**Background**

Firms that inspect bridges, roofs and power lines, or watch road traffic, need an electric hexacopter drone that carries a steadied camera or, in its place, a heavier instrument. One or two people bring it in a van, put it together at the roadside and fly from rough ground.

**Goals**

- Carry 10 kg of payload.
- Fly 25 minutes with full payload and 40 minutes with the camera alone.
- Stay up long enough to be set down after one drive fails.
- Camera: turn at least 150° each way, look from straight down to 25° above the horizon, and stay level while the aircraft banks 25°.
- One person changes the batteries without tools, and packs or readies the aircraft with no more than a hex key.
- A crew in a hurry must not be able to ready it so that a rotor turns the wrong way.

**Constraints**

- At most 2.5 m across with the rotors turning. Packed, no piece larger than 900 × 900 × 850 mm.
- Touch down at 1 m/s with full payload, also with one side first, without lasting damage.
- Fly in light rain.
- Customers' instruments have four M4 screws on a 90 mm square, a 12-pole M12 plug for 12 V and data, and stand up to 300 mm tall. They must clear level ground.
- 150 aircraft a year, priced in the middle of the professional market.
- The maker is a light engineering firm with machining, sheet-metal, welding, printing and finishing shops. The usual suppliers of castings, mouldings, forgings, extrusions, springs, rubber and electronics are at hand. It has no composite lay-up, but can buy finished composite parts.

# The design

## Thirty kilograms on six rotors

My mass budget is 17.7 kg ready to fly: 6.8 kg of aircraft, 10 kg of batteries and 0.9 kg of camera and gimbal. With 10 kg of payload, that is about 28 kg and 3.1 kW in the hover. A metal airframe may outgrow this, so I size at 30 kg: 294 N, or 49 N a rotor.

With one drive dead and the opposite one idled, four rotors must each lift 74 N. A bought 28 × 9 inch carbon propeller gives 96 N at 3,750 rpm.

Ideal hover power is T^1.5/√(2ρA) = 348 W a rotor. At about 60 % overall efficiency, six need 3.5 kW. Four 22 Ah six-cell packs, two in series and two in parallel, hold 1.95 kWh. Using 85 % of that gives 28 minutes.

The hover takes about 1.8 N m a motor and full thrust 3.5 N m. The direct-drive outrunner is rated at 2 and peaks at 3.8.

| Choice | At the brief's limits | Result |
|---|---|---|
| 24 inch propellers | 17 % more power: about 24 minutes loaded | too short |
| 30 inch propellers | 2.41 m across, 7 % less power, but 1.9 N m in the hover | almost no motor margin |
| **28 inch propellers** | 2.26 m across, discs 64 mm apart | chosen |
| Two 2 mm aluminium plates, 450 mm across | 1.7 kg before arm clamps and a rain cover that carries nothing | heavy |
| **Load-bearing hull** | skin, rain cover and arm roots in one | chosen |
| Arms that fold down | about 900 mm across when folded, and leads flex at six hinges | no room left |
| **Plug-in arms** | hull 792 mm across, over its dowels; an arm with its propeller in line is 784 mm long | chosen |

## A hull that is also the frame

Each rotor bends its arm root with 96 N × 387 mm = 37 N m. The hull is a 1 mm aluminium skin, 452 mm across, with six flared stubs. Its halves meet in the plane of the arms. There every section is widest, so each half leaves its press tool, and the weld lies near the neutral plane of the stubs' vertical bending.

A 1.2 mm deck bonded to the belly carries the electronics and the screws of legs and payload. The formed polycarbonate lid centres on a conical rim with a foam seal. It has a hinge at the nose and a toggle latch at the tail. Mesh alone would let falling drops into its two vents, so a printed hood over each reaches 16 mm past the window all round.

## Arms that refuse the wrong place

A 40 mm spigot reaches 40 mm into its socket and carries the bending. A threaded collar clamps the flange, which takes out the play, and a set screw locks it. Power and signal contacts mate as the arm goes in.

Neighbouring rotors turn opposite ways. The contact carriers of the anticlockwise arms are therefore fitted upside down. Held upright, a wrong arm stops on its guide post 12.5 mm short, before contacts or thread engage. Held upside down, its contacts line up, and only the socket's dowel is in its way. Standing out 2.5 mm, the dowel would let the collar catch 4 mm of thread. It therefore stands out 8 mm, in a 9.5 mm flange: the threads stay 1.5 mm apart, and the contacts don't touch.

The 50 × 0.8 mm tube has a section modulus of 1,500 mm³. It works at 25 MPa and bends about 0.7 mm at full thrust. A 1 mm carbon tube would save some 30 g an arm, but aluminium takes a rivet well and makes no harmful galvanic couple with the spigot.

## Landing on one skid

I estimate each leg's rate at 16 N/mm. Touching down at 1 m/s then peaks near 1.7 kN, six times the weight, or 430 N a leg.

| Place | Lever | Section modulus | Stress | Yield, about |
|---|---|---|---|---|
| Strut, 16 × 1 mm, below the knee | 122 mm | 166 mm³ | 316 MPa | 500 MPa |
| Knee, 20 × 1.8 mm, at the cross tube | 186 mm | 430 mm³ | 186 MPa | 275 MPa |
| Cross tube, 23 × 1.3 mm, between its sockets | 304 mm | 455 mm³ | 287 MPa | 500 MPa |

Struts and cross tubes are therefore 7075. The knee has to be bent, so it is thicker 6061, aged afterwards.

The skids stand 728 mm apart, but the leg sockets only 120 mm. With one skid down, the near socket takes (364 + 60)/120 = 3.5 times the leg's load. A 2 mm doubler between the belly and each socket carries this past the deck's edge into the curved wall.

## Power and signals

The packs stand in two layers on a tray above the electronics. Their sockets have their own panel, so the tray lifts out unwired. Heavy leads run to a central distribution board, and a pair and a signal lead go from there through each arm. At the motor's 1,800 W limit an arm draws 41 A, within its 60 A plugs and controller. Two loose turns of lead in the arm let the drive be lifted from its pod.

The satellite receiver and compass stand on a folding mast, about 180 mm above the arm's leads.

## A steady camera under a shaking frame

Three hollow direct-drive motors turn the camera in pan, roll and tilt. About 0.8 kg at 60 mm radius makes 0.003 kg m². Reaching 90°/s in 0.1 s takes 0.05 N m, against 0.15 rated.

Four silicone balls of 2 N/mm under 0.9 kg give 15 Hz, well below the rotors' 37 Hz or so. Heavier instruments bolt to the fixed plate, so no rubber carries them.

## What the main pieces are made of

| Pieces | Material | Process | What it asks of the shape |
|---|---|---|---|
| Hull halves, leg doublers | 5052 | pressed; hull welded | no undercuts |
| Lid | polycarbonate | formed, routed | even sheet, open side down |
| Deck, tray, socket panel, mount and gimbal plates, yokes, mast foot | 5052 | laser cut, some bent; mount plate also milled | inside radius of one thickness |
| Motor plates | 6061 | laser cut, tapped | flat |
| Spigots | 7075 | turned, hard anodised | round |
| Sockets, collars, clamp plates | 6061 | turned | round |
| Arm tubes, skids, mast | 6061 | sawn tube | plain ends |
| Struts, cross tubes | 7075 | sawn tube | straight |
| Knees | 6061 | bent, aged | 50 mm radius |
| Leg sockets | 6061 | milled | one profile |
| Pod halves | PA6-GF30 | moulded, 900 of each a year | draft, split at the widest line |
| Contact carriers | PBT-GF30 | moulded | draft |
| Skid tees, vent hoods, antenna shells and fittings | PA12 | printed | no tool |

Motors, controllers, propellers, packs, radios, hinge and latch are bought.

## Order of assembly and service

The hull is welded first, then the sockets are bonded in. Deck, doublers and legs follow, then electronics, tray, packs and lid. Each arm is finished on the bench and plugged in. The gimbal and then the propellers come last.

To change packs, a hand folds the mast, opens the latch, undoes two straps and pulls four plugs. The antenna overhangs the lid, so the mast must fold first.

## Check against the brief

| Target | Verdict |
|---|---|
| 10 kg payload | Lift met: 576 N of thrust for 294 N of weight. Mount plate to be tested |
| 25 and 40 minutes | To be tested; 28 and 50 calculated |
| One drive lost | Lift met: 384 N from four rotors. The two beside the dead drive turn alike, so yaw can't be steered apart from tilt; the autopilot must be set to let the heading go. Control to be tested. The motors run above their rating, at 2.7 N m against 2, so land at once; how long they bear that heat has to be worked out and tested |
| Camera angles | Angles met: ±170° pan, −115° to +50° tilt, ±30° roll. With the nose 25° up, straight down is at −90° − 25° = −115°; with it 25° down, 25° above the horizon is at 25° + 25° = +50°. A clear view there isn't met all round: see below |
| 2.5 m across | Met: 2.26 m |
| Packed size | Met: hull with legs 792 × 700 × 738 mm, arms 784 mm long, against 900 × 900 × 850 |
| 300 mm instruments, M4 and M12 interfaces | Met: 339 mm free; a 1 m/s landing takes about 430/16 = 27 mm of it and leaves 312 |
| Batteries without tools, packing with one key | Met: the mast's knurled nut, latch, straps and plugs are worked by hand; only the six collars' set screws, all M3, take a key |
| No rotor turning the wrong way | Met: a wrong arm stops 12.5 mm short when held upright, and 8 mm short upside down. Neither way do contacts or threads meet |
| 1 m/s landing | Missed for now: deck and tray may bed in at their posts. To be tested once both are thickened there |
| Light rain | To be tested; the lid's vents have mesh, and hoods against falling drops |
| Price | Not costed: parts, tools and hours at 150 a year must be added up and set against the market before release |

Weak spots:

- **Mass.** The aluminium airframe may bring the aircraft to about 20.6 kg, 2.9 kg over budget. The 50 minutes allow for this. With 10 kg in the camera's place it makes 29.7 kg, barely under the 30 I size for, so loads and times must be reworked from the weighed aircraft before release.
- **Belly.** In a one-sided landing at 1 m/s I estimate 135 MPa in the skin, against a yield of 193. Deck and tray may bed in at their posts from that speed, so they are inspected after a hard landing. Both must be thickened there; by how much has to be worked out.
- **Mount plate.** Each payload nut sits 14 mm from its post: 25 N × 14 mm in about 12.6 mm of 2 mm plate would be 42 MPa. Six times that passes yield unless the instrument's frame holds the nuts level. The plate is therefore 4 mm thick, for 6 × 42 × (2/4)² = 63 MPa, but milled to 2 mm where the damper balls button in. The margin is for a tall instrument, which levers on its nuts when one skid lands first; the plate's test must include that.
- **Vibration.** The flight controller's mounts sit at about 21 Hz, close to an estimated 22 Hz of the frame. Softer balls or ballast must part the two, once the frame is measured.
- **View.** The fixed legs show in the picture when the camera looks sideways. At +50° of tilt, the hull's edge lies about 5° above the middle of the picture ahead; when the camera looks aft, hull and arm roots cover the middle. This stays open: how much longer the pan yoke must be to see past the hull has to be worked out, and the buyer still has to be asked where legs and arms may show.

## What still holds up release

The model that follows doesn't yet have the thicker deck and tray at their posts, nor the change to the flight controller's mounts. Both hold up release. So do the loads and times to be reworked, the costing, the camera's view and the tests named above.

design.py (build123d, millimetres) builds the pieces and their assembly, and ends with product, the parts list, where each made piece names the folder of its shop programs. Its other words: bodies: what moves as one, the first standing still; joins: how the copies of a body hold; joints: a tree, each at 0 in the pose drawn; after: joints that move first; holds_by: the pair that keeps a setting, or hand, or load; stops: copies that meet at the end of a range; followers: pushed along until they touch; cables: drawn only; order: each copy with the way it comes from, and how far; show: about six seconds of the product at work; comes_out: pulls right out; slings: cloth or cord fast to two bodies; yearly: how many are made in a year; spec: the ratings, loads, sizes and flows of such a product; drives: what moves each axis; tools: tool points with their payload; balances: it walks, flies, swims or balances. Part 1 of 4:

FILE: design.py
import functools
import math

from build123d import *


# Layout. The airframe's origin lies where the six arm axes meet; the nose is +y.
ARM_Z = 520
ARMS = 6
MOTOR_R = 775
ARM_D = 50
RED_ARMS = (1, 2)
BLADE_ANGLES = (83, 92.5, 80.5, 99.5, 85, 86)  # each propeller, from its arm
GLUE = 0.4  # on a diameter; half as much between machined or moulded faces
M3_CLEAR, M4_CLEAR = 3.4, 4.5
DRAFT = 0.01  # a slope, on moulded walls

BODY_WALL, WELD_GAP = 1, 0.2
SEAM_Z, BELLY_Z, BELLY_R, HUB_R, SHOULDER_R = 52, -100, 156, 226, 91
STUB_PLAIN, STUB_END = 333, 381
STUB = [(150, 96, -76, 45), (190, 69, -59, 41), (230, 48, -45, 36), (265, 36, -35, 31.5), (300, 28, -28, 27.5)]  # x, half width, bottom, top
ROOT_R = 45
COAMING_R, COAMING_H, COAMING_LEAN, COAMING_ROUND, HATCH_R = 205, 10, 8.5, 5, 172  # its flank is a cone like the lid's, which centres on it
MAST_X, PAD_R, PAD_Z = 242, 22, 47
BODY_FLAT, LID_FLAT = 1.2, 0.7  # how deep the fittings' seats lie
HINGE_SEAT_Z, LATCH_SEAT_Z, LID_SEAT_Z = 34, 24, 72

LID_SHEET, LID_WALL = 1.5, 1.3
GASKET_W, GASKET_T = 8, 4  # on the coaming's flank; the lid squeezes it to 2.9
LID_Z, CROWN_Z, CROWN_R = SEAM_Z + 1, 138, 32
DOME = [(CROWN_R, CROWN_Z), (75, 133), (122, 118), (172, 89), (208.5, 54), (215.5, 44)]
DOME_ENDS = [(1, 0), (0.57, -0.82)]
SCOOP, SCOOP_R, SCOOP_BLEND = [(68, 150), (104, 96), (230, 86)], 3, 12
VENT_X, VENT_L, VENT_W, VENT_R, MESH_T, MESH_LAP = 100.5, 222, 16, 2.6, 0.5, 2.5  # a window in each scoop's wall, as seen from above
HOOD_LAP, HOOD_WALL = 16, 1.5  # the hood reaches past the window all round, against falling drops
STUB_ANTENNA_Y, STUB_ANTENNA_D, STUB_ANTENNA_H, STUB_ANTENNA_THREAD = 14, 30, 80, 12
GROUND_PLANE_D, GROUND_PLANE_T = 62, 1.5  # it also stiffens the crown under the antenna
CORD_D, CORD_HOLE, CORD_KNOT, CORD_AT, CORD_SAG = 3, 4, 7, (-36, 180), 50  # the lid's stay, from the hatch rim to a tab of the ground plane
CORD_TAB_X, CORD_TAB_W, CORD_TAB_H = -28, 14, 9

# Hinge and latch, in the coordinates of their seats: v up the skin, w out of it
FITTING_T, FITTING_PITCH = 1.2, 21
BACKING, BACKING_R, SETTING_HOLE = (30, 10, 4), 3, 5  # the lid's wide holes and loose plates let hinge and keeper be set to the gasket
HINGE_W, HINGE_KNUCKLE, HINGE_PIN, LID_OPEN = 36, 6, 3, 110  # the stay holds the open lid clear of the propellers
LEVER_PIVOT, LOOP_PIVOT, HOOK = (12, 9), (1, 10.8), (-6, 5)  # shut, the loop pulls 2.3 past the lever's pivot
LATCH_WIRE, LATCH_OPEN = 2.5, 100

# Arm coupling
PILOT_D, PILOT_PLAY, PILOT_L, PILOT_BORE = 40, 0.1, 40, 35.8  # the hard anodising takes 0.03 of the play
THREAD_D, THREAD_PITCH = 56, 1.5  # M56 x 1.5, 6H/6g after anodising
HEAD_L, SLEEVE_L, SLEEVE_D = 7, 44, ARM_D - 2 * BODY_WALL - GLUE
SLEEVE_LAND, WAIST_D, WAIST_RAMP = 9, 42.5, 6
SLEEVE_SCREW_Z, SLEEVE_SCREW_ANGLE = -47, 45  # two screws from below pin stub, socket and contact carrier together
JOINT_X = STUB_END + HEAD_L
FLANGE_D, FLANGE_T = 54, 9.5
TUBE_WALL = 0.8
TUBE_SEAT_D, TUBE_SEAT_L, TUBE_SEAT_BORE = ARM_D - 2 * TUBE_WALL - GLUE, 28, 45.6
RIVET_D, RIVET_HOLE, RIVET_IN, RIVET_SAG = 3, 3.1, 20, 0.2  # one under each end of the tube clocks the motor upright, and backs up the glue
O_RING_BORE, O_RING_CORD, GROOVE_D, GROOVE_W, GROOVE_AT = 37, 1.5, 37.7, 2, 5
DOWEL_D, DOWEL_HOLE, DOWEL_L, DOWEL_R, DOWEL_OUT = 3, 2.98, 12, 23.7, 8  # so long that the collar of an upside-down arm can't reach the thread
LEAD_IN = 0.5
CARRIER_T, CARRIER_LIP, CARRIER_WALL, CARRIER_SEAT, CARRIER_GAP, SHROUD_L = 9, 1.5, 1.6, 7, 0.5, 13
BULLET_D, BULLET_PIN, BULLET_Y, BULLET_Z, SIGNAL_Z, GUIDE_Z, GUIDE_D = 5.5, 4, 8, -2, 7.5, -11.5, 4
SIGNAL_PITCH, SIGNAL_BODY = 2.54, (5.1, 7.7)
PLUG_FACE = SHROUD_L - PILOT_L - CARRIER_LIP
SOCKET_FACE = PLUG_FACE - CARRIER_GAP
COLLAR_D, COLLAR_L, COLLAR_LIP, COLLAR_BORE, COLLAR_RELIEF, COLLAR_EDGE = 63, 18.5, 2.5, 50.6, 2.5, 1
LOCK_Z, LOCK_L = -3.5, 4  # the collar's set screw

POD = [(58.5, 37), (63, 20), (65, 0), (63, -22), (58.5, -39), (44, -47)]
POD_ENDS = [(0.3, -0.95), (-1, 0)]
POD_WALL, POD_MOUTH, POD_NECK, POD_BLEND = 1.5, 54, 72, 5
POD_SEAT_L, POD_BORE, POD_RIB, POD_TONGUE = 30, 44.4, 0.9, 3
POST_R, POST_D, POST_CAP = 42, 10, 4
TUBE_FROM, TUBE_TO = JOINT_X + FLANGE_T, MOTOR_R - POD_NECK

# Drive
PLATE_Z, PLATE_T, PLATE_PAD, PLATE_BORE = 9, 4, (42, 56), 26
MOTOR_Z, MOTOR_D, MOTOR_H, MOTOR_PCD, SHAFT_D = PLATE_Z + PLATE_T, 100, 35, 40, 15
SLOTS, POLES, SPOKES = 36, 42, 8
BEARING_D, BEARING_W, BEARING_Z = 24, 5, (3, 18)  # 6802
ESC, ESC_EAR = (66, 36, 17), 23
XT60, XT60_L, XT60_PITCH, XT60_NOSE, XT60_GRIP = (15.5, 8.2), 16, 7.2, 7.5, 8  # Amass XT60

# Propeller 28 x 9, 96 N at 3,750 rpm: pressed carbon, bought balanced
PROP_R = 355.6
BLADE = [  # radius, leading edge y and z, trailing edge y and z, arch, thickness, edge land
    (0, 21, -2, -21, -2, 4, 4, 2.8), (20, 20, -2, -20, -2, 4, 4, 2.8), (40, 17.5, 0.5, -17.5, -3.5, 3.6, 4.2, 2.4),
    (60, 18.5, 7, -23, -10, 2.6, 4.2, 1.6), (80, 21, 11, -32, -16, 2, 4.2, 1.2), (105, 23, 11, -36, -17, 1.9, 4.1, 1),
    (135, 25, 9, -36, -13, 2.3, 3.9, 1), (170, 26, 7, -33, -8.5, 2.6, 3.6, 1), (210, 27, 4.5, -28.5, -6, 2.6, 3.2, 1),
    (250, 26, 2.5, -24, -5, 2.3, 2.8, 1), (290, 23, 0.5, -19.5, -5, 2, 2.4, 1), (325, 19, -1.5, -15.5, -5.5, 1.6, 2, 1),
    (PROP_R, 13.5, -3.3, -12.5, -6, 1.1, 1.6, 1)]
HUB_D, HUB_T, PROP_BORE, PROP_PCD = 34, 10, 10, 23
PROP_Z = MOTOR_Z + MOTOR_H + HUB_T / 2
CLAMP_D, CLAMP_T, CLAMP_EDGE = 33, 3, 0.8

LEG_D, LEG_WALL, LEG_Y, LEG_SPLAY = 16, 1, 130, 21
KNEE_D, KNEE_WALL, KNEE_BEND, KNEE_FROM, KNEE_SLEEVE, KNEE_SCREW_X = 20, 1.8, 50, 120, 40, 135
SKID_X, SKID_L, SKID_WALL, TEE_D = 364, 630, 1, 20
TEE_L, TEE_H, TEE_STOP, CAP_L, CAP_BORE = 48, 42, 10, 16, 15.5
BEAM_D, BEAM_WALL, BEAM_L = 23, 1.3, 356
LEG_SOCKET_X, LEG_SOCKET_L, LEG_SOCKET_W, LEG_SOCKET_WEB, LEG_DROP, LEG_SCREW_PITCH = 60, 34, 27, 12, 22, 22
DOUBLER, DOUBLER_T, DOUBLER_R, DOUBLER_AT = (48, 62), 2, 12, 151
DOUBLER_ANGLE = math.degrees(math.atan2(LEG_Y, LEG_SOCKET_X + LEG_SCREW_PITCH / 2))
LEG_SOCKET_H = LEG_DROP - DOUBLER_T
LEG_Z = BELLY_Z - LEG_DROP
SKID_Z = TEE_D / 2 - ARM_Z
KNEE_X = SKID_X - (LEG_Z - SKID_Z) * math.tan(math.radians(LEG_SPLAY))

DECK_R, DECK_T = 155, 1.2  # bonded to the belly
DECK_WINDOWS = [(64, [(0, 14)]), (44, [(0, 130)]), (34, [(-104, 24), (104, 24), (104, -24)]), (28, [(0, -112)])]  # none between a post and the legs
DECK_Z = BELLY_Z + BODY_WALL
CLINCH_HOLE, STANDOFF_L = 4.2, 8
UNIT_Z = DECK_Z + STANDOFF_L
BOARD_D, BOARD_T, BOARD_SCREW_R, BOARD_SOCKET_R, BOARD_PIN_HOLE, BOARD_SIGNAL = 124, 1.6, 54, 50, 2.7, (53, -14)
BOARD_PLUS, BOARD_MINUS = (7, -14), (30, -17)  # each with its mirror image
BOARD_AUX, BOARD_LINK, BOARD_SENSE = [(19, 14), (19, 3)], (0, 46), (1, 28)
TERMINAL_D, TERMINAL_H, TERMINAL_HOLE, LUG_T, LUG_L, LUG_BARREL = 10, 7, 7.2, 1.2, 24, 7
UNIT, UNIT_EAR = (44, 24, 11), 26.5
REGULATOR_AT, RECEIVER_AT, RANGER_AT, RADIO_AT = [(104, 24), (104, -24)], (-104, 24), (-104, -24), (98, -58)
RANGER_LENS, RADIO_PORT_Y, RADIO_COAX_Y = 18, 5, -7
SENSOR_AT, SENSOR, SENSOR_EYE, SENSOR_EYE_Z = (0, -74), (34, 12, 36), 20, 21
PILOT_UNIT, PILOT_Y, PILOT_PLATE, PILOT_FEET = (54, 39, 17), 108, (82, 44), (70, 32)
PILOT_DAMPER = (11, 10, 6)  # ball, height and neck: 0.25 N/mm each, 21 Hz under the autopilot
PILOT_PORTS = {"board": (-15.5, -1, 16), "gimbal": (0, -1, 8.5), "power": (15.5, -1, 11),  # along the face, which face, width
               "receiver": (-15.5, 1, 8.5), "button": (0, 1, 8.5), "satellite": (15.5, 1, 11)}
PILOT_END_PORTS = {"ranger": -1, "radio": 1}
PACK, MAT_T = (90, 200, 65), 2
TRAY_W, TRAY_T, TRAY_EAR, TRAY_POSTS, TRAY_POST_L = 198, 2, 18, (216, 172), 55
TRAY_WINDOW, TRAY_WINDOW_PITCH = (68, 48), 61
TRAY_Z = DECK_Z + DECK_T + TRAY_POST_L
STOP = [(PACK[0], 12), (60, 12), (20, 86)]  # half width and height of the end flanges, which reach the upper packs
STOP_Y, STOP_PAD = PACK[1] / 2 + MAT_T, (36, 78)
STRAP_W, STRAP_T, STRAP_Y = 25, 1.5, 55
QS8, QS8_PITCH, QS8_EAR, QS8_UP, QS8_DOWN, QS8_GRIP = (17, 33), 16, 20.5, 18, 10, 20
QS8_X, QS8_Y, PANEL_POSTS = (22, 62), -133, [(-88, -116), (88, -116), (0, -146)]
PANEL = [(95, -107), (95, -124), (72, -159)]  # the battery sockets have their own plate, so that the tray lifts out unwired
BUTTON_AT, BUTTON_D = (-118, 56), 12
GROMMET_D = 12

# Satellite antenna on its folding mast
FOOT_L, FOOT_GAP, FOOT_T, FOOT_PIVOT, FOOT_EYE, FOOT_SCREW_X = 40, 14, 2, 13, 9, 14.5
FOOT_PLATE_W, FOOT_PLATE_Z, INSERT_D, INSERT_L, HEEL = 12, 24, 5, 6, (-9.5, -5)
LUG_D, LUG_SHOULDER, LUG_H, PIVOT_HOLE, WAVE_T, MAST_FOLD = 30, 13, 30, 4.5, 0.5, 57
MAST_D, MAST_WALL, MAST_FROM, MAST_TO = 20, 1, 21, 106  # from the pivot
PUCK_D, PUCK_Z, PUCK_H, PUCK_WALL = 90, 118, 15, 1.5
GNSS, GNSS_PITCH = (46, 46, 8), 54
MAST_CABLE_AT, MAST_CABLE_HOLE, SADDLE_WEB = (MAST_X - 4, 16.5), 11, 2.5  # the lead's plug, 9 x 4.2, passes every hole

# Whip antennas under the tail
WHIP_AT, WHIP_DROP, WHIP_L, WHIP_LEAN, WHIP_SWEEP, SMA_D = (92, -88), 28, 200, 47, 23, 6.35

# Payload mount and gimbal
GIMBAL_Y, CAMERA_Z = 45, -298
PAN_BACK, CAMERA_BACK, CAMERA_UP = 28, 6, 2.5  # with TILT_FACE, they balance the load on each axis
PAN_Y = GIMBAL_Y - PAN_BACK
MOUNT_PITCH, MOUNT_POST_L, MOUNT_T, MOUNT_ARM, MOUNT_BORE = 110, 75, 2, 18, 58
MOUNT_PLATE_T, MOUNT_POCKET_D = 4, 14  # the fixed plate is thick for the payload's nuts; pockets leave MOUNT_T for the dampers
PAYLOAD_PITCH, PAYLOAD_HOLE = 90, 5.4  # four M4 nuts in the fixed plate take the rated load
MOUNT_DAMPER, DAMPER_PCD = (17, 13, 9), 80  # ball, height and neck: 2 N/mm each, 15 Hz under the gimbal
MOUNT_Z = BELLY_Z - MOUNT_POST_L
SPRUNG_Z = MOUNT_Z + MOUNT_DAMPER[1]
PORT_AT, PORT_D, PORT_H, PORT_PLUG_H = (0, 73), 12, 9, 26  # the gimbal's socket in the belly
GIMBAL_MOTOR_D, GIMBAL_MOTOR_L, GIMBAL_PCD, GIMBAL_BORE = 46, 26, 28, 12
YOKE_W, YOKE_T, YOKE_CABLE_Y, TAPPED = 40, 3, -36, 6.8
PAN_TOP, ROLL_FACE, TILT_FACE = SPRUNG_Z - GIMBAL_MOTOR_L - CAMERA_Z, -62, -17
CAMERA, CAMERA_SCREW_X = (60, 76, 70), (6, 22)
CONTROLLER, CONTROLLER_SCREWS = (70, 18, 84), [(-12, 31), (12, 31)]

BASE = (Align.CENTER, Align.CENTER, Align.MIN)
HANG = (Align.CENTER, Align.CENTER, Align.MAX)


def corners(x, y, centre=(0, 0)):
    return [(centre[0] + i * x / 2, centre[1] + j * y / 2) for j in (-1, 1) for i in (-1, 1)]


def ring(d, count=4, start=45):
    return [(d / 2 * math.cos(a), d / 2 * math.sin(a)) for a in (math.radians(start + 360 * k / count) for k in range(count))]


def ears(at):
    return [(at[0] - UNIT_EAR, at[1]), (at[0] + UNIT_EAR, at[1])]


LEG_SOCKETS = corners(2 * LEG_SOCKET_X, 2 * LEG_Y)
LEG_SCREWS = [(x + side * LEG_SCREW_PITCH / 2, y) for x, y in LEG_SOCKETS for side in (-1, 1)]
MOUNT_POSTS = corners(MOUNT_PITCH, MOUNT_PITCH, (0, PAN_Y))
POSTS_INSIDE = corners(*TRAY_POSTS) + PANEL_POSTS
WHIPS = [WHIP_AT, (-WHIP_AT[0], WHIP_AT[1])]
BELLY_HOLES = [(M4_CLEAR, LEG_SCREWS + MOUNT_POSTS + POSTS_INSIDE), (6.5, WHIPS), (PORT_D + 0.5, [PORT_AT]), (RANGER_LENS + 1, [RANGER_AT]), (BUTTON_D + 0.5, [BUTTON_AT])]
FOOT_SCREWS = [(-FOOT_SCREW_X, 0), (FOOT_SCREW_X, 0)]
PAD_SCREWS = [(MAST_X + x, y) for x, y in FOOT_SCREWS]
PAD_HOLES = [(M4_CLEAR, PAD_SCREWS), (MAST_CABLE_HOLE, [MAST_CABLE_AT])]
RIM_HOLES = [(CORD_HOLE, [CORD_AT]), (2 * HATCH_R, [(0, 0)])]
BOARD_SCREWS = [p for p in ring(2 * BOARD_SCREW_R, 6, 30) if abs(p[0]) > 1]
TERMINALS = [(side * x, y) for side in (-1, 1) for x, y in (BOARD_PLUS, BOARD_MINUS)]
UNIT_SCREWS = [p for at in (*REGULATOR_AT, RECEIVER_AT, RANGER_AT, RADIO_AT, SENSOR_AT) for p in ears(at)]
PILOT_SCREWS = ears((0, PILOT_Y))
STANDOFFS = BOARD_SCREWS + UNIT_SCREWS + PILOT_SCREWS
QS8_AT = [(side * x, QS8_Y) for side in (-1, 1) for x in QS8_X[::side]]
QS8_SCREWS = [(x, y + side * QS8_EAR) for x, y in QS8_AT for side in (-1, 1)]
ACROSS, ALONG = [(-FITTING_PITCH / 2, 0), (FITTING_PITCH / 2, 0)], [(0, -FITTING_PITCH / 2), (0, FITTING_PITCH / 2)]


def curve(points, ends):
    return Edge.make_spline([(*p, 0) for p in points], tangents=[(*t, 0) for t in ends])


def inset(points, ends, wall, steps=16):
    """Points of a profile that lies one wall inside the given one."""
    if not wall:
        return [Vector(p) for p in points]
    line = curve(points, ends)
    return [line @ (k / steps) + (line % (k / steps)).rotate(Axis.Z, -90) * wall for k in range(steps + 1)]


def bowl(points, ends, wall=0.0, seam=0):
    """A solid of revolution about z whose flank is a spline."""
    skin = inset(points, ends, wall)
    with BuildPart(mode=Mode.PRIVATE) as part:
        with BuildSketch(Plane.XZ.rotated((0, 0, seam))):
            with BuildLine():
                Spline(*skin, tangents=ends)
                Polyline(skin[-1], (0, skin[-1].Y), (0, skin[0].Y), skin[0])
            make_face()
        revolve(axis=Axis.Z)
    return part.part


def turned(*profile):
    """A solid of revolution about z from (radius, z) corners."""
    with BuildPart(mode=Mode.PRIVATE) as part:
        with BuildSketch(Plane.XZ):
            Polygon(*profile, align=None)
        revolve(axis=Axis.Z)
    return part.part


def radial(z, angle, r):
    """A place on a round piece along z, turned from +x; its Z points outward."""
    return Rot(0, 0, angle) * Pos(r, 0, z) * Rot(0, 90, 0)


def seat(line, depth, z, side):
    """A flat for a fitting on the nose (side 1) or the tail (-1) at height z: its Y runs up the skin, its Z out of it."""
    low, high = 0, 1
    for _ in range(20):
        t = (low + high) / 2
        low, high = (t, high) if (line @ t).Y > z else (low, t)
    out = (line % t).rotate(Axis.Z, 90)
    at = line @ t - out * depth
    return Plane((0, side * at.X, at.Y), x_dir=(-side, 0, 0), z_dir=(0, side * out.X, out.Y))


SHOULDER = Edge.make_tangent_arc((HUB_R - SHOULDER_R, SHOULDER_R), (1, 0), (HUB_R, 0))
HINGE_SEAT, LATCH_SEAT = seat(SHOULDER, BODY_FLAT, HINGE_SEAT_Z, 1), seat(SHOULDER, BODY_FLAT, LATCH_SEAT_Z, -1)
LEAF_SEAT, KEEPER_SEAT = (seat(curve(DOME, DOME_ENDS), LID_FLAT, LID_SEAT_Z, side) for side in (1, -1))
BODY_FITTINGS, LID_FITTINGS = [(HINGE_SEAT, ACROSS), (LATCH_SEAT, ALONG)], [(LEAF_SEAT, ACROSS), (KEEPER_SEAT, ACROSS)]
HINGE_AT = HINGE_SEAT.offset(HINGE_KNUCKLE / 2).intersect(LEAF_SEAT.offset(HINGE_KNUCKLE / 2)).intersect(Plane.YZ)
LOOP_REACH = LATCH_SEAT.to_local_coords(KEEPER_SEAT.from_local_coords((0, *HOOK))) - Vector(0, *LOOP_PIVOT)
SCOOP_WALL = Plane((SCOOP[1][0], 0, SCOOP[1][1]), x_dir=(0, 1, 0), z_dir=(SCOOP[0][1] - SCOOP[1][1], 0, SCOOP[1][0] - SCOOP[0][0]))
JOINT = Pos(JOINT_X, 0, 0) * Rot(0, 90, 0)
SLEEVE_SCREWS = [radial(SLEEVE_SCREW_Z, side * SLEEVE_SCREW_ANGLE, ARM_D / 2) for side in (-1, 1)]
STUB_SCREWS = [Rot(0, 0, 360 * k / ARMS) * JOINT * place for k in range(ARMS) for place in SLEEVE_SCREWS]


# ---------------------------------------------------------------- body and lid

@functools.cache
def hull(side, wall=0.0, end=STUB_END - GLUE / 2):
    """The upper (side 1) or lower (-1) half of the body as a solid or, given a wall, the room inside it."""
    flank, height = (SHOULDER_R, SHOULDER_R) if side > 0 else (HUB_R - BELLY_R, -BELLY_Z)
    depths = [(x, half, high if side > 0 else -low) for x, half, low, high in STUB] + [(STUB_PLAIN, ARM_D / 2, ARM_D / 2)]
    rings = [Plane.YZ.offset(x) * Wire([Edge.make_ellipse(half - wall, depth - wall, start_angle=-90 * side, end_angle=360 - 90 * side)]) for x, half, depth in depths[:-1]]
    mouth = Plane.YZ.offset(STUB_PLAIN) * Location((0, 0), -90 * side) * Wire.make_circle(ARM_D / 2 - wall)
    ledge, top, sky, rim = SEAM_Z - wall, SEAM_Z + COAMING_H - wall, 2 * SHOULDER_R, STUB_PLAIN
    with BuildPart(mode=Mode.PRIVATE) as part:
        with BuildSketch(Plane.XZ.rotated((0, 0, 180 / ARMS))):
            with BuildLine():
                if side > 0:
                    arc = CenterArc((HUB_R - flank, 0), flank - wall, -90, 180)
                else:
                    arc = EllipticalCenterArc((HUB_R - flank, 0), flank - wall, height - wall, start_angle=-90, arc_size=180)
                Polyline(arc @ 1, (0, height - wall), (0, wall - height), arc @ 0)
            make_face()
        revolve(axis=Axis.Z)
        with PolarLocations(0, ARMS):
            add(Solid.make_loft([*rings, mouth]))
        roots = [e for e in part.edges().filter_by(GeomType.BSPLINE) if e.is_closed and (e @ 0).length < STUB[2][0]]
        fillet(roots, ROOT_R + wall)
        with PolarLocations(0, ARMS):
            add(Solid.extrude(Face(mouth), (end - STUB_PLAIN, 0, 0)))
        split(bisect_by=Plane.XY, keep=Keep.TOP if side > 0 else Keep.BOTTOM)
        if side > 0:
            with BuildSketch(Plane.XZ.rotated((0, 0, 180 / ARMS))) as rebate:
                step = wall * math.tan(math.atan2(COAMING_H, COAMING_LEAN) / 2)
                Polygon((0, top), (COAMING_R - COAMING_LEAN - step, top), (COAMING_R - step, ledge), (rim, ledge), (rim, sky), (0, sky), align=None)
                fillet(rebate.vertices().sort_by_distance((COAMING_R, ledge - 2))[0], COAMING_ROUND - BODY_WALL + wall)
                fillet(rebate.vertices().sort_by_distance((COAMING_R - COAMING_LEAN - 2, top + 2))[0], COAMING_ROUND - wall)
            revolve(axis=Axis.Z, mode=Mode.SUBTRACT)
            for flat, _ in BODY_FITTINGS:
                with Locations(flat.offset(-wall)):
                    Box(70, 60, 10, align=BASE, mode=Mode.SUBTRACT)
    return part.part


def make_body():
    """The lower half."""
    with BuildPart() as part:
        add(hull(-1))
        add(hull(-1, BODY_WALL, STUB_END + 1), mode=Mode.SUBTRACT)
        split(bisect_by=Plane.XY.offset(-WELD_GAP / 2), keep=Keep.BOTTOM)
        for d, places in BELLY_HOLES:
            with Locations(*[(x, y, BELLY_Z) for x, y in places]):
                Cylinder(d / 2, 4 * BODY_WALL, mode=Mode.SUBTRACT)
        with Locations(*STUB_SCREWS):
            Cylinder(M3_CLEAR / 2, 4 * BODY_WALL, mode=Mode.SUBTRACT)
    return part.part


def make_body_top():
    with BuildPart() as part:
        add(hull(1))
        add(hull(1, BODY_WALL, STUB_END + 1), mode=Mode.SUBTRACT)
        split(bisect_by=Plane.XY.offset(WELD_GAP / 2), keep=Keep.TOP)
        with BuildSketch():
            for d, places in RIM_HOLES + PAD_HOLES:
                with Locations(*places):
                    Circle(d / 2)
        extrude(amount=SHOULDER_R, mode=Mode.SUBTRACT)
        with Locations(*[flat * Pos(*p) for flat, places in BODY_FITTINGS for p in places]):
            Cylinder(M3_CLEAR / 2, 4 * BODY_WALL, mode=Mode.SUBTRACT)
    return part.part


@functools.cache
def dome(wall=0.0):
    """The lid as a solid that runs on below its rim or, given a wall, the room inside it."""
    with BuildPart(mode=Mode.PRIVATE) as part:
        add(bowl(DOME, DOME_ENDS, wall, 45))
        with BuildSketch(Plane.XZ) as scoop:
            Polygon(*SCOOP, (SCOOP[2][0], SCOOP[0][1]), align=None)
            fillet(scoop.vertices().sort_by_distance(SCOOP[1])[0], SCOOP_R)
            if wall:
                offset(amount=wall)
            mirror(about=Plane.YZ)
        extrude(amount=DOME[-1][0], both=True, mode=Mode.SUBTRACT)
        lips = [e for e in part.edges(Select.LAST).filter_by(GeomType.BSPLINE) if abs((e @ 0.5).X) > SCOOP[1][0] + SCOOP_BLEND]
        fillet(lips, SCOOP_BLEND - wall)
        for flat, _ in LID_FITTINGS:
            with Locations(flat.offset(-wall)):
                Box(80, 70, 10, align=BASE, mode=Mode.SUBTRACT)
    return part.part


def lens(length, width):
    """A segment of a circle with rounded tips, on a chord along x."""
    with BuildSketch(mode=Mode.PRIVATE) as outline:
        with BuildLine():
            ThreePointArc((-length / 2, 0), (0, width), (length / 2, 0))
            Line((length / 2, 0), (-length / 2, 0))
        make_face()
        fillet(outline.vertices(), VENT_R * width / VENT_W)
    return outline.sketch


def vent_outline():
    return Pos(VENT_X, 0) * Rot(0, 0, 90) * lens(VENT_L, VENT_W)


def make_lid():
    with BuildPart() as part:
        add(dome())
        split(bisect_by=Plane.XY.offset(LID_Z), keep=Keep.TOP)
        add(dome(LID_WALL), mode=Mode.SUBTRACT)
        with BuildSketch(Plane.XY.offset(LID_Z)):
            with PolarLocations(0, 2):
                add(vent_outline())
        extrude(amount=CROWN_Z, mode=Mode.SUBTRACT)
        with Locations((0, STUB_ANTENNA_Y, CROWN_Z)):
            Cylinder(STUB_ANTENNA_THREAD / 2 + 0.25, 4 * LID_WALL, mode=Mode.SUBTRACT)
        with Locations(*[flat * Pos(*p) for flat, places in LID_FITTINGS for p in places]):
            Cylinder(SETTING_HOLE / 2, 4 * LID_WALL, mode=Mode.SUBTRACT)
    return part.part


def make_vent_mesh():
    with BuildPart() as part:
        with BuildSketch():
            add(lens(VENT_L, VENT_W / SCOOP_WALL.z_dir.Z))
            offset(amount=MESH_LAP)
        extrude(amount=MESH_T)
    return part.part


def make_vent_hood():
    """It follows the dome across the scoop: glued on above the window, open outward."""
    with BuildPart() as part:
        with BuildSketch(Plane.XY.offset(LID_Z)):
            add(vent_outline())
            offset(amount=HOOD_LAP)
        extrude(amount=CROWN_Z)
        add(bowl(DOME, DOME_ENDS, -GLUE / 2 - HOOD_WALL, 90), mode=Mode.INTERSECT)
        add(bowl(DOME, DOME_ENDS, -GLUE / 2, 90), mode=Mode.SUBTRACT)
    return part.part


def make_gasket():
    with BuildPart() as part:
        with BuildSketch(Plane.XZ):
            with Locations(Location((COAMING_R - COAMING_LEAN / 2, SEAM_Z + COAMING_H / 2), -math.degrees(math.atan2(COAMING_H, COAMING_LEAN)))):
                Rectangle(GASKET_W, GASKET_T, align=(Align.CENTER, Align.MIN))
        revolve(axis=Axis.Z)
    return part.part


def make_backing_plate():
    with BuildPart() as part:
        with BuildSketch():
            RectangleRounded(*BACKING[:2], BACKING_R)
        extrude(amount=BACKING[2])
        with Locations(*ACROSS):
            Hole(1.5)  # M3
    return part.part


def ground_plane_outline(tab=0.0):
    """tab: how far the stay's tab reaches from its root while it lies flat."""
    root = CORD_TAB_X + GROUND_PLANE_T
    with BuildSketch(mode=Mode.PRIVATE) as outline:
        Circle(GROUND_PLANE_D / 2)
        with Locations((root + 2, 0)):
            Rectangle(GROUND_PLANE_D, GROUND_PLANE_D, align=(Align.MAX, Align.CENTER), mode=Mode.SUBTRACT)
            Rectangle(2 + tab, CORD_TAB_W, align=(Align.MAX, Align.CENTER))
        with Locations((0, STUB_ANTENNA_Y)):
            Circle(STUB_ANTENNA_THREAD / 2 + 0.25, mode=Mode.SUBTRACT)
    return outline.sketch


def make_ground_plane():
    t = GROUND_PLANE_T
    with BuildPart() as part:
        extrude(ground_plane_outline(), t)
        with BuildSketch(Plane.XZ):
            with Locations((CORD_TAB_X + t, -t)):
                Circle(2 * t)
                Circle(t, mode=Mode.SUBTRACT)
                Rectangle(2 * t, 2 * t, align=(Align.MAX, Align.MIN), mode=Mode.INTERSECT)
        extrude(amount=CORD_TAB_W / 2, both=True)
        with BuildSketch(Plane.YZ.offset(CORD_TAB_X)):
            with Locations((0, -CORD_TAB_H)):
                Rectangle(CORD_TAB_W, CORD_TAB_H - t, align=(Align.CENTER, Align.MIN))
                Circle(CORD_TAB_W / 2)
                Circle(CORD_HOLE / 2, mode=Mode.SUBTRACT)
        extrude(amount=-t)
    return part.part


def make_lid_cord():
    """As it hangs with the lid shut: from its knot behind the tab, over the packs and down into the nose, to its knot under the hatch rim."""
    (x, y), knot = CORD_AT, math.sqrt(CORD_KNOT ** 2 - CORD_HOLE ** 2) / 2
    tab, rim = CROWN_Z - LID_WALL - GROUND_PLANE_T - CORD_TAB_H, SEAM_Z + COAMING_H
    ends = (CORD_TAB_X + knot, 0, tab), (x, y, rim - BODY_WALL - knot)
    with BuildPart() as part:
        with BuildLine() as path:
            FilletPolyline(ends[0], (x, 0, tab), (x, y - 62, rim + 42), (x, y - 48, CORD_SAG), (x, y - 30, CORD_SAG), (x, y - 14, rim + 9), (x, y, rim + 9), ends[1], radius=5)
        with BuildSketch(Plane(ends[0], z_dir=(-1, 0, 0))):
            Circle(CORD_D / 2)
        sweep(path=path.line)
        with Locations(*ends):
            Sphere(CORD_KNOT / 2)
    return part.part


def hinge_leaf(flat, knuckles, pin):
    """One leaf of the butt hinge, on its seat."""
    at = flat.to_local_coords(HINGE_AT)
    way = math.copysign(1, at.Y)
    with BuildPart() as part:
        with BuildSketch():
            with Locations((0, (at.Y - way * (HINGE_KNUCKLE / 2 + 0.3) - way * 6) / 2)):
                RectangleRounded(HINGE_W, abs(at.Y) - HINGE_KNUCKLE / 2 - 0.3 + 6, 1)
            for x, width in knuckles:
                with Locations((x, at.Y / 2)):
                    Rectangle(width, abs(at.Y))
            with Locations(*ACROSS):
                Circle(M3_CLEAR / 2, mode=Mode.SUBTRACT)
        extrude(amount=FITTING_T)
        for x, width in knuckles:
            with Locations(Location((x, at.Y, at.Z), (0, 90, 0))):
                Cylinder(HINGE_KNUCKLE / 2, width)
        with Locations(Location(at, (0, 90, 0))):
            Cylinder(HINGE_PIN / 2 + (0 if pin else 0.04), HINGE_W, mode=Mode.ADD if pin else Mode.SUBTRACT)
    return part.part


def make_hinge_body_leaf():
    return hinge_leaf(HINGE_SEAT, [(-HINGE_W * 3 / 8, HINGE_W / 4), (HINGE_W * 3 / 8, HINGE_W / 4)], True)


def make_hinge_lid_leaf():
    return hinge_leaf(LEAF_SEAT, [(0, HINGE_W / 2 - 0.2)], False)


def make_latch_base():
    with BuildPart() as part:
        with BuildSketch():
            with Locations((0, 0.5)):
                RectangleRounded(20, 31, 1)
            with Locations((0, -11)):
                RectangleRounded(23, 8, 1)
            with Locations(*ALONG):
                Circle(M3_CLEAR / 2, mode=Mode.SUBTRACT)
        extrude(amount=FITTING_T)
        with BuildSketch(Plane.YZ.offset(10 - FITTING_T)):
            with Locations(LEVER_PIVOT):
                Circle(3)
                Rectangle(6, LEVER_PIVOT[1], align=(Align.CENTER, Align.MAX))
        ear = extrude(amount=FITTING_T)
        with BuildSketch(Plane.YZ.offset(10)):
            with Locations(LEVER_PIVOT):
                Circle(LATCH_WIRE / 2)
        rivet = extrude(amount=FITTING_T + 0.3)
        mirror([ear, rivet], Plane.YZ)
    return part.part


def make_latch_lever():
    top = LOOP_PIVOT[1] + 2
    with BuildPart() as part:
        with BuildSketch(Plane.YZ.offset(10.1)):
            Polygon((LEVER_PIVOT[0], LEVER_PIVOT[1] + 3.2), (LOOP_PIVOT[0], top + FITTING_T), (-15, top + FITTING_T), (-15, FITTING_T),
                    (-10, FITTING_T), (LEVER_PIVOT[0], LEVER_PIVOT[1] - 3.2), align=None)
            with Locations(LEVER_PIVOT):
                Circle(3.3)
                Circle(LATCH_WIRE / 2 + 0.04, mode=Mode.SUBTRACT)
        extrude(amount=FITTING_T)
        mirror(about=Plane.YZ)
        with BuildSketch(Plane.XY.offset(top)):
            with Locations((0, -17)):
                RectangleRounded(30, 28, 3)
        extrude(amount=FITTING_T)
        with Locations(Location((0, *LOOP_PIVOT), (0, 90, 0))):
            Cylinder(LATCH_WIRE / 2, 21)
    return part.part


def make_latch_loop():
    """From its eye at the origin along +y to the bar that lies in the keeper."""
    with BuildPart() as part:
        with BuildLine() as wire:
            FilletPolyline((-6.5, 2), (-6.5, LOOP_REACH.length), (6.5, LOOP_REACH.length), (6.5, 2), radius=2)
        with BuildSketch(Plane(wire.line @ 0, z_dir=wire.line % 0)):
            Circle(LATCH_WIRE / 2)
        sweep(path=wire.line)
        Cylinder(2.8, 17, rotation=(0, 90, 0))
        Cylinder(LATCH_WIRE / 2 + 0.04, 17, rotation=(0, 90, 0), mode=Mode.SUBTRACT)
    return part.part


def make_keeper():
    v, w = HOOK[0] - LATCH_WIRE / 2, HOOK[1] + LATCH_WIRE / 2
    with BuildPart() as part:
        with BuildSketch():
            RectangleRounded(29, 11, 4)
            RectangleRounded(16, 22, 2)
            with Locations(*ACROSS):
                Circle(M3_CLEAR / 2, mode=Mode.SUBTRACT)
        extrude(amount=FITTING_T)
        with BuildSketch(Plane.YZ):
            Polygon((v, 0), (v, w), (HOOK[0] + 1, w), (HOOK[0] + 1, w + FITTING_T), (v - FITTING_T, w + FITTING_T), (v - FITTING_T, 0), align=None)
        extrude(amount=4, both=True)
    return part.part


# ---------------------------------------------------------------- arm coupling; z runs out along the arm from the joint face, -x is up

def make_socket():
    c, bore, head, sleeve, end = LEAD_IN, PILOT_D / 2, THREAD_D / 2, SLEEVE_D / 2, -HEAD_L - SLEEVE_L
    waist, outer, inner = WAIST_D / 2, -HEAD_L - SLEEVE_LAND, end + SLEEVE_LAND
    with BuildPart() as part:
        add(turned((bore + c, 0), (head - 1, 0), (head, -1), (head, 1 - HEAD_L), (head - 1, -HEAD_L), (sleeve, -HEAD_L), (sleeve, outer), (waist, outer - sleeve + waist),
                   (waist, inner + WAIST_RAMP), (sleeve, inner), (sleeve, end + c), (sleeve - c, end), (bore, end), (bore, -2 * c)))
        with Locations((-DOWEL_R, 0, 0)):
            Hole(DOWEL_HOLE / 2, DOWEL_L - DOWEL_OUT + 0.5)
        with Locations(*SLEEVE_SCREWS):
            Hole(1.5, 8)  # M3
    return part.part


def make_spigot():
    c, pilot, flange, seat_r, end = LEAD_IN, (PILOT_D - PILOT_PLAY) / 2, FLANGE_D / 2, TUBE_SEAT_D / 2, FLANGE_T + TUBE_SEAT_L
    with BuildPart() as part:
        add(turned((PILOT_BORE / 2, -PILOT_L), (pilot - c, -PILOT_L), (pilot, 2 * c - PILOT_L), (pilot, 0), (flange, 0), (flange, FLANGE_T - c), (flange - c, FLANGE_T),
                   (seat_r, FLANGE_T), (seat_r, end - c), (seat_r - c, end), (TUBE_SEAT_BORE / 2, end), (TUBE_SEAT_BORE / 2, FLANGE_T + 1), (PILOT_BORE / 2, FLANGE_T + 1)))
        with BuildSketch(Plane.XY.offset(GROOVE_AT - PILOT_L)):
            Circle(PILOT_D / 2)
            Circle(GROOVE_D / 2, mode=Mode.SUBTRACT)
        extrude(amount=GROOVE_W, mode=Mode.SUBTRACT)
        with Locations((-DOWEL_R, 0, 0)):
            Cylinder(DOWEL_D / 2 + 0.05, DOWEL_OUT + 0.3, align=BASE, mode=Mode.SUBTRACT)
        with Locations(radial(FLANGE_T + RIVET_IN, 0, seat_r)):
            Hole(RIVET_HOLE / 2, 4)
    return part.part


def make_collar():
    """Finely knurled, and locked by a set screw; an O-ring in its thread relief seals on the spigot's flange."""
    front, e, thread = FLANGE_T + COLLAR_LIP, COLLAR_EDGE, THREAD_D / 2
    back, relief = front - COLLAR_L, thread + 0.25
    with BuildPart() as part:
        add(turned((thread, back), (COLLAR_D / 2 - e, back), (COLLAR_D / 2, back + e), (COLLAR_D / 2, front - e), (COLLAR_D / 2 - e, front),
                   (COLLAR_BORE / 2, front), (COLLAR_BORE / 2, FLANGE_T), (relief, FLANGE_T), (relief, FLANGE_T - COLLAR_RELIEF), (thread, FLANGE_T - COLLAR_RELIEF)))
        with Locations(radial(LOCK_Z, 0, COLLAR_D / 2)):
            Hole(1.5, 6)  # M3
    return part.part


def tube(d, wall, start, end):
    with BuildPart() as part:
        with BuildSketch(Plane.XY.offset(start)):
            Circle(d / 2)
            Circle(d / 2 - wall, mode=Mode.SUBTRACT)
        extrude(amount=end - start)
    return part.part


TUBE_RIVETS = [radial(z, 0, ARM_D / 2) for z in (RIVET_IN, TUBE_TO - TUBE_FROM - RIVET_IN)]


def make_arm_tube():
    with BuildPart() as part:
        add(tube(ARM_D, TUBE_WALL, 0, TUBE_TO - TUBE_FROM))
        with Locations(*TUBE_RIVETS):
            Hole(RIVET_HOLE / 2, 4)
    return part.part


BULLETS = [(-BULLET_Z, -BULLET_Y), (-BULLET_Z, BULLET_Y)]


def contact_seats(wall=0.0):
    with BuildSketch(mode=Mode.PRIVATE) as seats:
        with Locations(*BULLETS):
            Circle((BULLET_D + GLUE / 2) / 2 + wall)
        with Locations((-SIGNAL_Z, 0)):
            RectangleRounded(SIGNAL_BODY[0] + GLUE / 2 + 2 * wall, SIGNAL_BODY[1] + GLUE / 2 + 2 * wall, wall + 0.1)
    return seats.sketch


def guide_hole():
    return turned((0, 0), (GUIDE_D / 2 + 1, 0), (GUIDE_D / 2 + 0.2, -0.8), (GUIDE_D / 2 + 0.2, -CARRIER_SEAT), (0, -CARRIER_SEAT)).moved(Pos(-GUIDE_Z, 0, 0))


CARRIER_R, SHROUD_R = (PILOT_D - GLUE / 2) / 2, (PILOT_BORE - GLUE / 2) / 2
CARRIER_HOLES = [radial(SLEEVE_SCREW_Z - SOCKET_FACE, turn + side * SLEEVE_SCREW_ANGLE, CARRIER_R) for turn in (0, 180) for side in (-1, 1)]


def socket_carrier_room():
    nose, w, back = SHROUD_R - CARRIER_WALL - 0.4, CARRIER_WALL, -SHROUD_L - CARRIER_T
    return turned((0, -w), (nose - w - SHROUD_L * DRAFT, -w), (nose - w, -SHROUD_L - w), (CARRIER_R - w - CARRIER_T * DRAFT, -SHROUD_L - w), (CARRIER_R - w, back), (0, back))


def make_socket_carrier(drilled=True):
    """Its mating face is z = 0. It fits either way up, and comes out through the socket with its leads."""
    r, nose, w = CARRIER_R, SHROUD_R - CARRIER_WALL - 0.4, CARRIER_WALL
    with BuildPart() as part:
        add(turned((0, 0), (nose - SHROUD_L * DRAFT - LEAD_IN, 0), (nose - SHROUD_L * DRAFT, -LEAD_IN), (nose, -SHROUD_L), (r - CARRIER_T * DRAFT, -SHROUD_L),
                   (r, -SHROUD_L - CARRIER_T), (0, -SHROUD_L - CARRIER_T)))
        add(socket_carrier_room(), mode=Mode.SUBTRACT)
        extrude(contact_seats(w), -CARRIER_SEAT, taper=1)
        with Locations((-GUIDE_Z, 0, 0)):
            Cone(GUIDE_D / 2 + w, GUIDE_D / 2 + w + 0.2, CARRIER_SEAT, align=HANG)
        extrude(contact_seats(), -CARRIER_SEAT, mode=Mode.SUBTRACT)
        add(guide_hole(), mode=Mode.SUBTRACT)
        if drilled:
            with Locations(*CARRIER_HOLES):
                Hole(RIVET_HOLE / 2, 2 * w)
    return part.part


def shroud_room():
    r = SHROUD_R - CARRIER_WALL
    return turned((0, 0), (r - SHROUD_L * DRAFT, 0), (r, LEAD_IN - SHROUD_L), (r + LEAD_IN, -SHROUD_L), (0, -SHROUD_L))


def make_plug_carrier():
    """Its mating face is z = 0, at the bottom of a shroud; the guide post finds its hole before the contacts meet."""
    r, w, lip = SHROUD_R, CARRIER_WALL, CARRIER_LIP - SHROUD_L
    with BuildPart() as part:
        add(turned((0, -SHROUD_L), (r + 1.5, -SHROUD_L), (r + 1.5, lip), (r, lip), (r - SHROUD_L * DRAFT, w - LEAD_IN), (r - SHROUD_L * DRAFT - LEAD_IN, w), (0, w)))
        add(shroud_room(), mode=Mode.SUBTRACT)
        extrude(contact_seats(w), CARRIER_SEAT, taper=1)
        extrude(contact_seats(), CARRIER_SEAT, mode=Mode.SUBTRACT)
        with Locations((-GUIDE_Z, 0, 0)):
            add(turned((0, 0), (GUIDE_D / 2, 0), (GUIDE_D / 2 - 10 * DRAFT, -10), (1, -SHROUD_L), (0, -SHROUD_L)))
    return part.part


def make_bullet_socket():
    return turned((0, -14), (BULLET_D / 2, -14), (BULLET_D / 2, 0), (BULLET_PIN / 2, 0), (BULLET_PIN / 2, -9), (0, -9))


def make_bullet_plug():
    return turned((0, -8.5), (1.4, -8.5), (BULLET_PIN / 2, -7.5), (BULLET_PIN / 2, 0), (BULLET_D / 2, 0), (BULLET_D / 2, 10), (0, 10))


def make_signal_socket():
    with BuildPart() as part:
        Box(*SIGNAL_BODY, 10, align=HANG)
        with GridLocations(SIGNAL_PITCH, SIGNAL_PITCH, 2, 3):
            Box(0.7, 0.7, 7, align=HANG, mode=Mode.SUBTRACT)
    return part.part


def make_signal_plug():
    with BuildPart() as part:
        Box(*SIGNAL_BODY, 10, align=BASE)
        with GridLocations(SIGNAL_PITCH, SIGNAL_PITCH, 2, 3):
            Box(0.64, 0.64, 6, align=HANG)
    return part.part


# ---------------------------------------------------------------- pod and drive; the arm comes from -x

POSTS = ring(2 * POST_R)
ESC_SCREWS = [(0, -ESC_EAR), (0, ESC_EAR)]


def pod_room(wall=POD_WALL):
    """The room inside the pod and its neck."""
    with BuildPart(mode=Mode.PRIVATE) as part:
        add(bowl(POD, POD_ENDS, wall))
        split(bisect_by=Plane.XY.offset(POD[0][1] - wall), keep=Keep.BOTTOM)
        with BuildSketch(Plane.YZ.offset(-POST_R)):
            Circle(POD_BORE / 2)
        extrude(amount=POST_R - POD_NECK - POD_SEAT_L)
    return part.part


@functools.cache
def pod_skin():
    with BuildPart(mode=Mode.PRIVATE) as part:
        add(bowl(POD, POD_ENDS))
        with BuildSketch(Plane.ZY.offset(POD_NECK)):
            Circle(ARM_D / 2)
        extrude(amount=-POD_NECK / 2)
        fillet(part.edges(Select.NEW), POD_BLEND)
        with BuildSketch(Plane.YZ.offset(-POD_NECK)):
            Circle(TUBE_SEAT_D / 2)
        extrude(amount=-POD_SEAT_L)
        chamfer(part.edges().sort_by(Axis.X)[0], LEAD_IN)
    return part.part


def post_pins():
    """The screw wells inside the four posts."""
    r, top, low = POST_D / 2 - POD_WALL, PLATE_Z - POST_CAP, POD[-1][1] - 1
    with BuildPart(mode=Mode.PRIVATE) as part:
        with Locations(*POSTS):
            add(turned((0, low), (r + (top - low) * DRAFT, low), (r, top), (M3_CLEAR / 2, top), (M3_CLEAR / 2, PLATE_Z), (0, PLATE_Z)))
    return part.part


def make_pod_bowl():
    low = POD[-1][1]
    with BuildPart() as frame:
        with Locations(*POSTS):
            add(turned((0, low), (POST_D / 2 + (PLATE_Z - low) * DRAFT, low), (POST_D / 2, PLATE_Z), (0, PLATE_Z)))
        with BuildSketch():
            with PolarLocations(POST_R, 4, 45):
                Rectangle(25, POD_RIB, align=(Align.MIN, Align.CENTER))
        extrude(amount=low, taper=-0.55)
    with BuildPart() as tongue:  # it locates the cowl and carries the glue
        r = POD[2][0] - POD_WALL
        add(turned((r - 1.3, POD_TONGUE), (r - 0.3, POD_TONGUE), (r - 0.2, 0), (r + 1, 0), (r - 1, -22), (r - 1.3 - (POD_TONGUE + 22) * DRAFT, -22)))
        Box(POD_NECK, ARM_D + 2 * POD_BLEND, 2 * ARM_D, align=(Align.MAX, Align.CENTER, Align.CENTER), mode=Mode.SUBTRACT)
    with BuildPart() as part:
        add(pod_skin())
        split(bisect_by=Plane.XY, keep=Keep.BOTTOM)
        add(pod_room(), mode=Mode.SUBTRACT)
        add(frame.part & bowl(POD, POD_ENDS, POD_WALL / 2))
        add(tongue.part)
        add(post_pins(), mode=Mode.SUBTRACT)
        with BuildSketch(Plane.XY.offset(low)):  # cooling air and drain
            with GridLocations(0, 9, 1, 4):
                SlotOverall(40, 4)
        extrude(amount=POD_WALL + 1, mode=Mode.SUBTRACT)
        with Locations((-POD_NECK - RIVET_IN, 0, 0)):
            Cylinder(RIVET_HOLE / 2, ARM_D, align=HANG, mode=Mode.SUBTRACT)
    return part.part


def make_pod_cowl():
    with BuildPart() as part:
        add(pod_skin())
        split(bisect_by=Plane.XY, keep=Keep.TOP)
        add(pod_room(), mode=Mode.SUBTRACT)
        with Locations((0, 0, MOTOR_Z)):
            Cylinder(POD_MOUTH, MOTOR_H, align=BASE, mode=Mode.SUBTRACT)
    return part.part


def motor_plate_outline():
    with BuildSketch(mode=Mode.PRIVATE) as outline:
        Rectangle(*PLATE_PAD)
        for angle in (45, -45):
            SlotCenterToCenter(2 * POST_R, POST_D, rotation=angle)
        fillet([v for v in outline.vertices() if Vector(v).length < POST_R - POST_D / 2], 3)
        Circle(PLATE_BORE / 2, mode=Mode.SUBTRACT)
    return outline.sketch


def make_motor_plate():
    with BuildPart() as part:
        extrude(motor_plate_outline(), PLATE_T)
        with Locations(*POSTS, *ESC_SCREWS):
            Hole(1.5)  # M3
        with Locations(*[Location(p, (180, 0, 0)) for p in ring(MOTOR_PCD)]):
            CounterSinkHole(M4_CLEAR / 2, 4.5, counter_sink_angle=90)
    return part.part


def make_motor_base():
    with BuildPart() as part:
        add(turned((BEARING_D / 2, 0), (28, 0), (28, 3), (16, 3), (16, 16), (29, 16), (29, 9), (31, 9), (31, 19), (16, 19),
                   (15, BEARING_Z[1] + BEARING_W), (BEARING_D / 2, BEARING_Z[1] + BEARING_W), (BEARING_D / 2, BEARING_Z[1]), (11, BEARING_Z[1]),
                   (11, BEARING_Z[0] + BEARING_W), (BEARING_D / 2, BEARING_Z[0] + BEARING_W)))
        with Locations(*ring(MOTOR_PCD)):
            Cylinder(4.5, 10, align=BASE)
            Cylinder(2, 9, align=BASE, mode=Mode.SUBTRACT)
        with Locations((26, 0, 0)):
            Box(8, 16, 5, align=BASE)
        with Locations((0, 0, 12)), PolarLocations(23, 12):
            Box(9, 6, 10, align=BASE, mode=Mode.SUBTRACT)
    return part.part

def make_motor_core():
    with BuildPart() as part:
        with BuildSketch(Plane.XY.offset(9)):
            Circle(35)
            with PolarLocations(39.5, SLOTS):
                Rectangle(11, 2.6)
            with PolarLocations(45.3, SLOTS):
                Rectangle(1.2, 6)
            Circle(31, mode=Mode.SUBTRACT)
        extrude(amount=10)
    return part.part


def make_motor_winding():
    with BuildPart() as coil:
        with BuildSketch(Plane.YZ.offset(36)):
            with Locations((0, 14)):
                RectangleRounded(5.4, 15, 2)
                Rectangle(2.6, 10, mode=Mode.SUBTRACT)
        extrude(amount=8.5)
    with BuildPart() as part:
        add(tube(76, 1.5, 6, 8))
        with PolarLocations(0, SLOTS):
            add(coil.part)
    return part.part


def make_motor_magnets():
    with BuildPart() as part:
        with BuildSketch(Plane.XY.offset(8)):
            Circle(MOTOR_D / 2)
            Circle(48.5, mode=Mode.SUBTRACT)
            with PolarLocations(47.6, POLES):
                Rectangle(2.4, 5.5)
        extrude(amount=13)
    return part.part


def make_motor_bell():
    with BuildPart() as part:
        add(turned((SHAFT_D / 2, 24), (HUB_D / 2, 24), (HUB_D / 2, 26), (47, 24.5), (47, 21), (MOTOR_D / 2, 21), (MOTOR_D / 2, 26), (MOTOR_D / 2 - 1.5, 27.5),
                   (46, 27.5), (HUB_D / 2 + 2, 30), (HUB_D / 2, 32), (HUB_D / 2, MOTOR_H), (SHAFT_D / 2, MOTOR_H)))
        with BuildSketch(Plane.XY.offset(21)):
            Circle(46)
            Circle(HUB_D / 2 + 3, mode=Mode.SUBTRACT)
            with PolarLocations(0, SPOKES // 2, 180 / SPOKES, 180):
                Rectangle(MOTOR_D, 3.5, mode=Mode.SUBTRACT)
        extrude(amount=MOTOR_H, mode=Mode.SUBTRACT)
        with Locations(*[(x, y, MOTOR_H) for x, y in ring(PROP_PCD)]):
            Hole(1.5, 9)
    return part.part


def make_motor_shaft():
    top, r = MOTOR_H + HUB_T + CLAMP_T + 1.5, SHAFT_D / 2
    with BuildPart() as part:
        add(turned((0, 1), (r + 1.4, 1), (r + 1.4, BEARING_Z[0]), (r, BEARING_Z[0]), (r, BEARING_Z[1] + BEARING_W), (r + 1.4, BEARING_Z[1] + BEARING_W), (r + 1.4, 24), (r, 24),
                   (r, MOTOR_H), (PROP_BORE / 2 - 0.02, MOTOR_H), (PROP_BORE / 2 - 0.02, top - 1), (PROP_BORE / 2 - 1, top), (0, top)))
        with Locations((0, 0, top)):
            Hole(2, 6)
    return part.part


def make_motor_bearing():
    r = SHAFT_D / 2 + 0.02
    return turned((r, 0), (9, 0), (9, 0.4), (10.8, 0.4), (10.8, 0), (BEARING_D / 2, 0), (BEARING_D / 2, BEARING_W), (10.8, BEARING_W),
                  (10.8, BEARING_W - 0.4), (9, BEARING_W - 0.4), (9, BEARING_W), (r, BEARING_W))


def xt60_outline(less=0.0):
    """Across x; its bevelled corners key it."""
    with BuildSketch(Plane.YZ, mode=Mode.PRIVATE) as outline:
        Rectangle(XT60[0] - less, XT60[1] - less)
        chamfer(outline.vertices().group_by(Axis.X)[0], 2.5 - less / 4)
    return outline.sketch


def xt60_live(grip):
    """The half with the covered contacts; it mates toward +x from its shoulder at x = 0."""
    with BuildPart() as part:
        extrude(xt60_outline(), grip, dir=(-1, 0, 0))
        extrude(xt60_outline(1.75), XT60_NOSE, dir=(1, 0, 0))
    return part.part


def make_controller_plug():
    return xt60_live(XT60_GRIP)


def make_arm_plug():
    """Its shroud opens toward -x at x = 0."""
    with BuildPart() as part:
        extrude(xt60_outline(), XT60_L, dir=(1, 0, 0))
        extrude(xt60_outline(1.8), XT60_L - XT60_GRIP, dir=(1, 0, 0), mode=Mode.SUBTRACT)
    return part.part


def make_arm_socket():
    """XT60PW: it lies on the board, on two pins."""
    with BuildPart() as part:
        add(xt60_live(XT60_GRIP + 2))
        with Locations((-XT60_GRIP, 0, 0)), GridLocations(0, XT60_PITCH, 1, 2):
            Cylinder(BOARD_PIN_HOLE / 2 - 0.1, XT60[1] / 2 + BOARD_T + 1, align=HANG)
    return part.part


ESC_INLET = Pos(XT60_GRIP - XT60_L - ESC[0] / 2, 0, -ESC[2] / 2)
ESC_SIGNAL_Y = 12


def make_speed_controller():
    """Hangs from z = 0, fins down; its power and signal sockets face the arm."""
    with BuildPart() as part:
        Box(*ESC, align=HANG)
        fillet(part.edges().filter_by(Axis.Z), 3)
        with Locations((0, 0, -ESC[2])), GridLocations(0, 4, 1, 7):
            Box(ESC[0], 2, 3, align=BASE, mode=Mode.SUBTRACT)
        with BuildSketch():
            SlotCenterToCenter(2 * ESC_EAR, 8, rotation=90)
            with Locations(*ESC_SCREWS):
                Circle(M3_CLEAR / 2, mode=Mode.SUBTRACT)
        extrude(amount=-2)
        with Locations(ESC_INLET):
            add(make_arm_plug())
        with Locations((-ESC[0] / 2, ESC_SIGNAL_Y, -ESC[2] / 2)):
            Box(8, 4.5, 6)
    return part.part


def blade_line(row, side, steps=10):
    """The back (side 1), camber line (0) or face (-1) of a blade section, from its leading edge to its trailing edge."""
    x, y1, z1, y0, z0, arch, thick, land = row
    blade, points = min(x / BLADE[4][0], 1), []
    for k in range(steps + 1):
        s = (k / steps + 1 - math.cos(math.pi * k / steps)) / 3
        swell = math.sin(math.pi * s ** (1 - 0.4 * blade)) ** 0.9 if 0 < k < steps else 0
        points.append(Vector(x, y1 + (y0 - y1) * s, z1 + (z0 - z1) * s + 4 * arch * s * (1 - s) + side * (land + (thick - land) * swell) / 2))
    return Edge.make_spline(points, parameters=list(range(steps + 1)))


def blade_section(row):
    back, face = blade_line(row, 1), blade_line(row, -1)
    return Wire([back, Edge.make_line(back @ 1, face @ 1), face, Edge.make_line(face @ 0, back @ 0)])


@functools.cache
def make_propeller_ccw():
    with BuildPart(mode=Mode.PRIVATE) as part:
        with PolarLocations(0, 2):
            add(Solid.make_loft([blade_section(row) for row in BLADE]))
        Cylinder(HUB_D / 2, HUB_T)
        Hole(PROP_BORE / 2)
        with Locations(*ring(PROP_PCD)):
            Hole(M3_CLEAR / 2)
    return part.part


def make_propeller_cw():
    with BuildPart() as part:
        add(make_propeller_ccw())
        mirror(about=Plane.XZ, mode=Mode.REPLACE)
    return part.part


def make_clamp_plate():
    with BuildPart() as part:
        Cylinder(CLAMP_D / 2, CLAMP_T, align=BASE)
        chamfer(part.edges().sort_by(Axis.Z)[-1], CLAMP_EDGE)
        Hole(PROP_BORE / 2 + 0.1)
        with Locations(*ring(PROP_PCD, 8)):
            Hole(M3_CLEAR / 2)
    return part.part


# ---------------------------------------------------------------- landing gear

LEG_WAY = Vector(-math.sin(math.radians(LEG_SPLAY)), 0, math.cos(math.radians(LEG_SPLAY)))
KNEE_SETBACK = KNEE_BEND * math.tan(math.radians((90 - LEG_SPLAY) / 2))
KNEE_PATH = [Vector(KNEE_FROM, 0, 0), Vector(KNEE_X, 0, 0), Vector(KNEE_X, 0, 0) - LEG_WAY * (KNEE_SETBACK + KNEE_SLEEVE)]
STRUT_L = round((LEG_Z - SKID_Z) / LEG_WAY.Z - KNEE_SETBACK - TEE_STOP - 0.5)  # it stops where the knee begins to bend
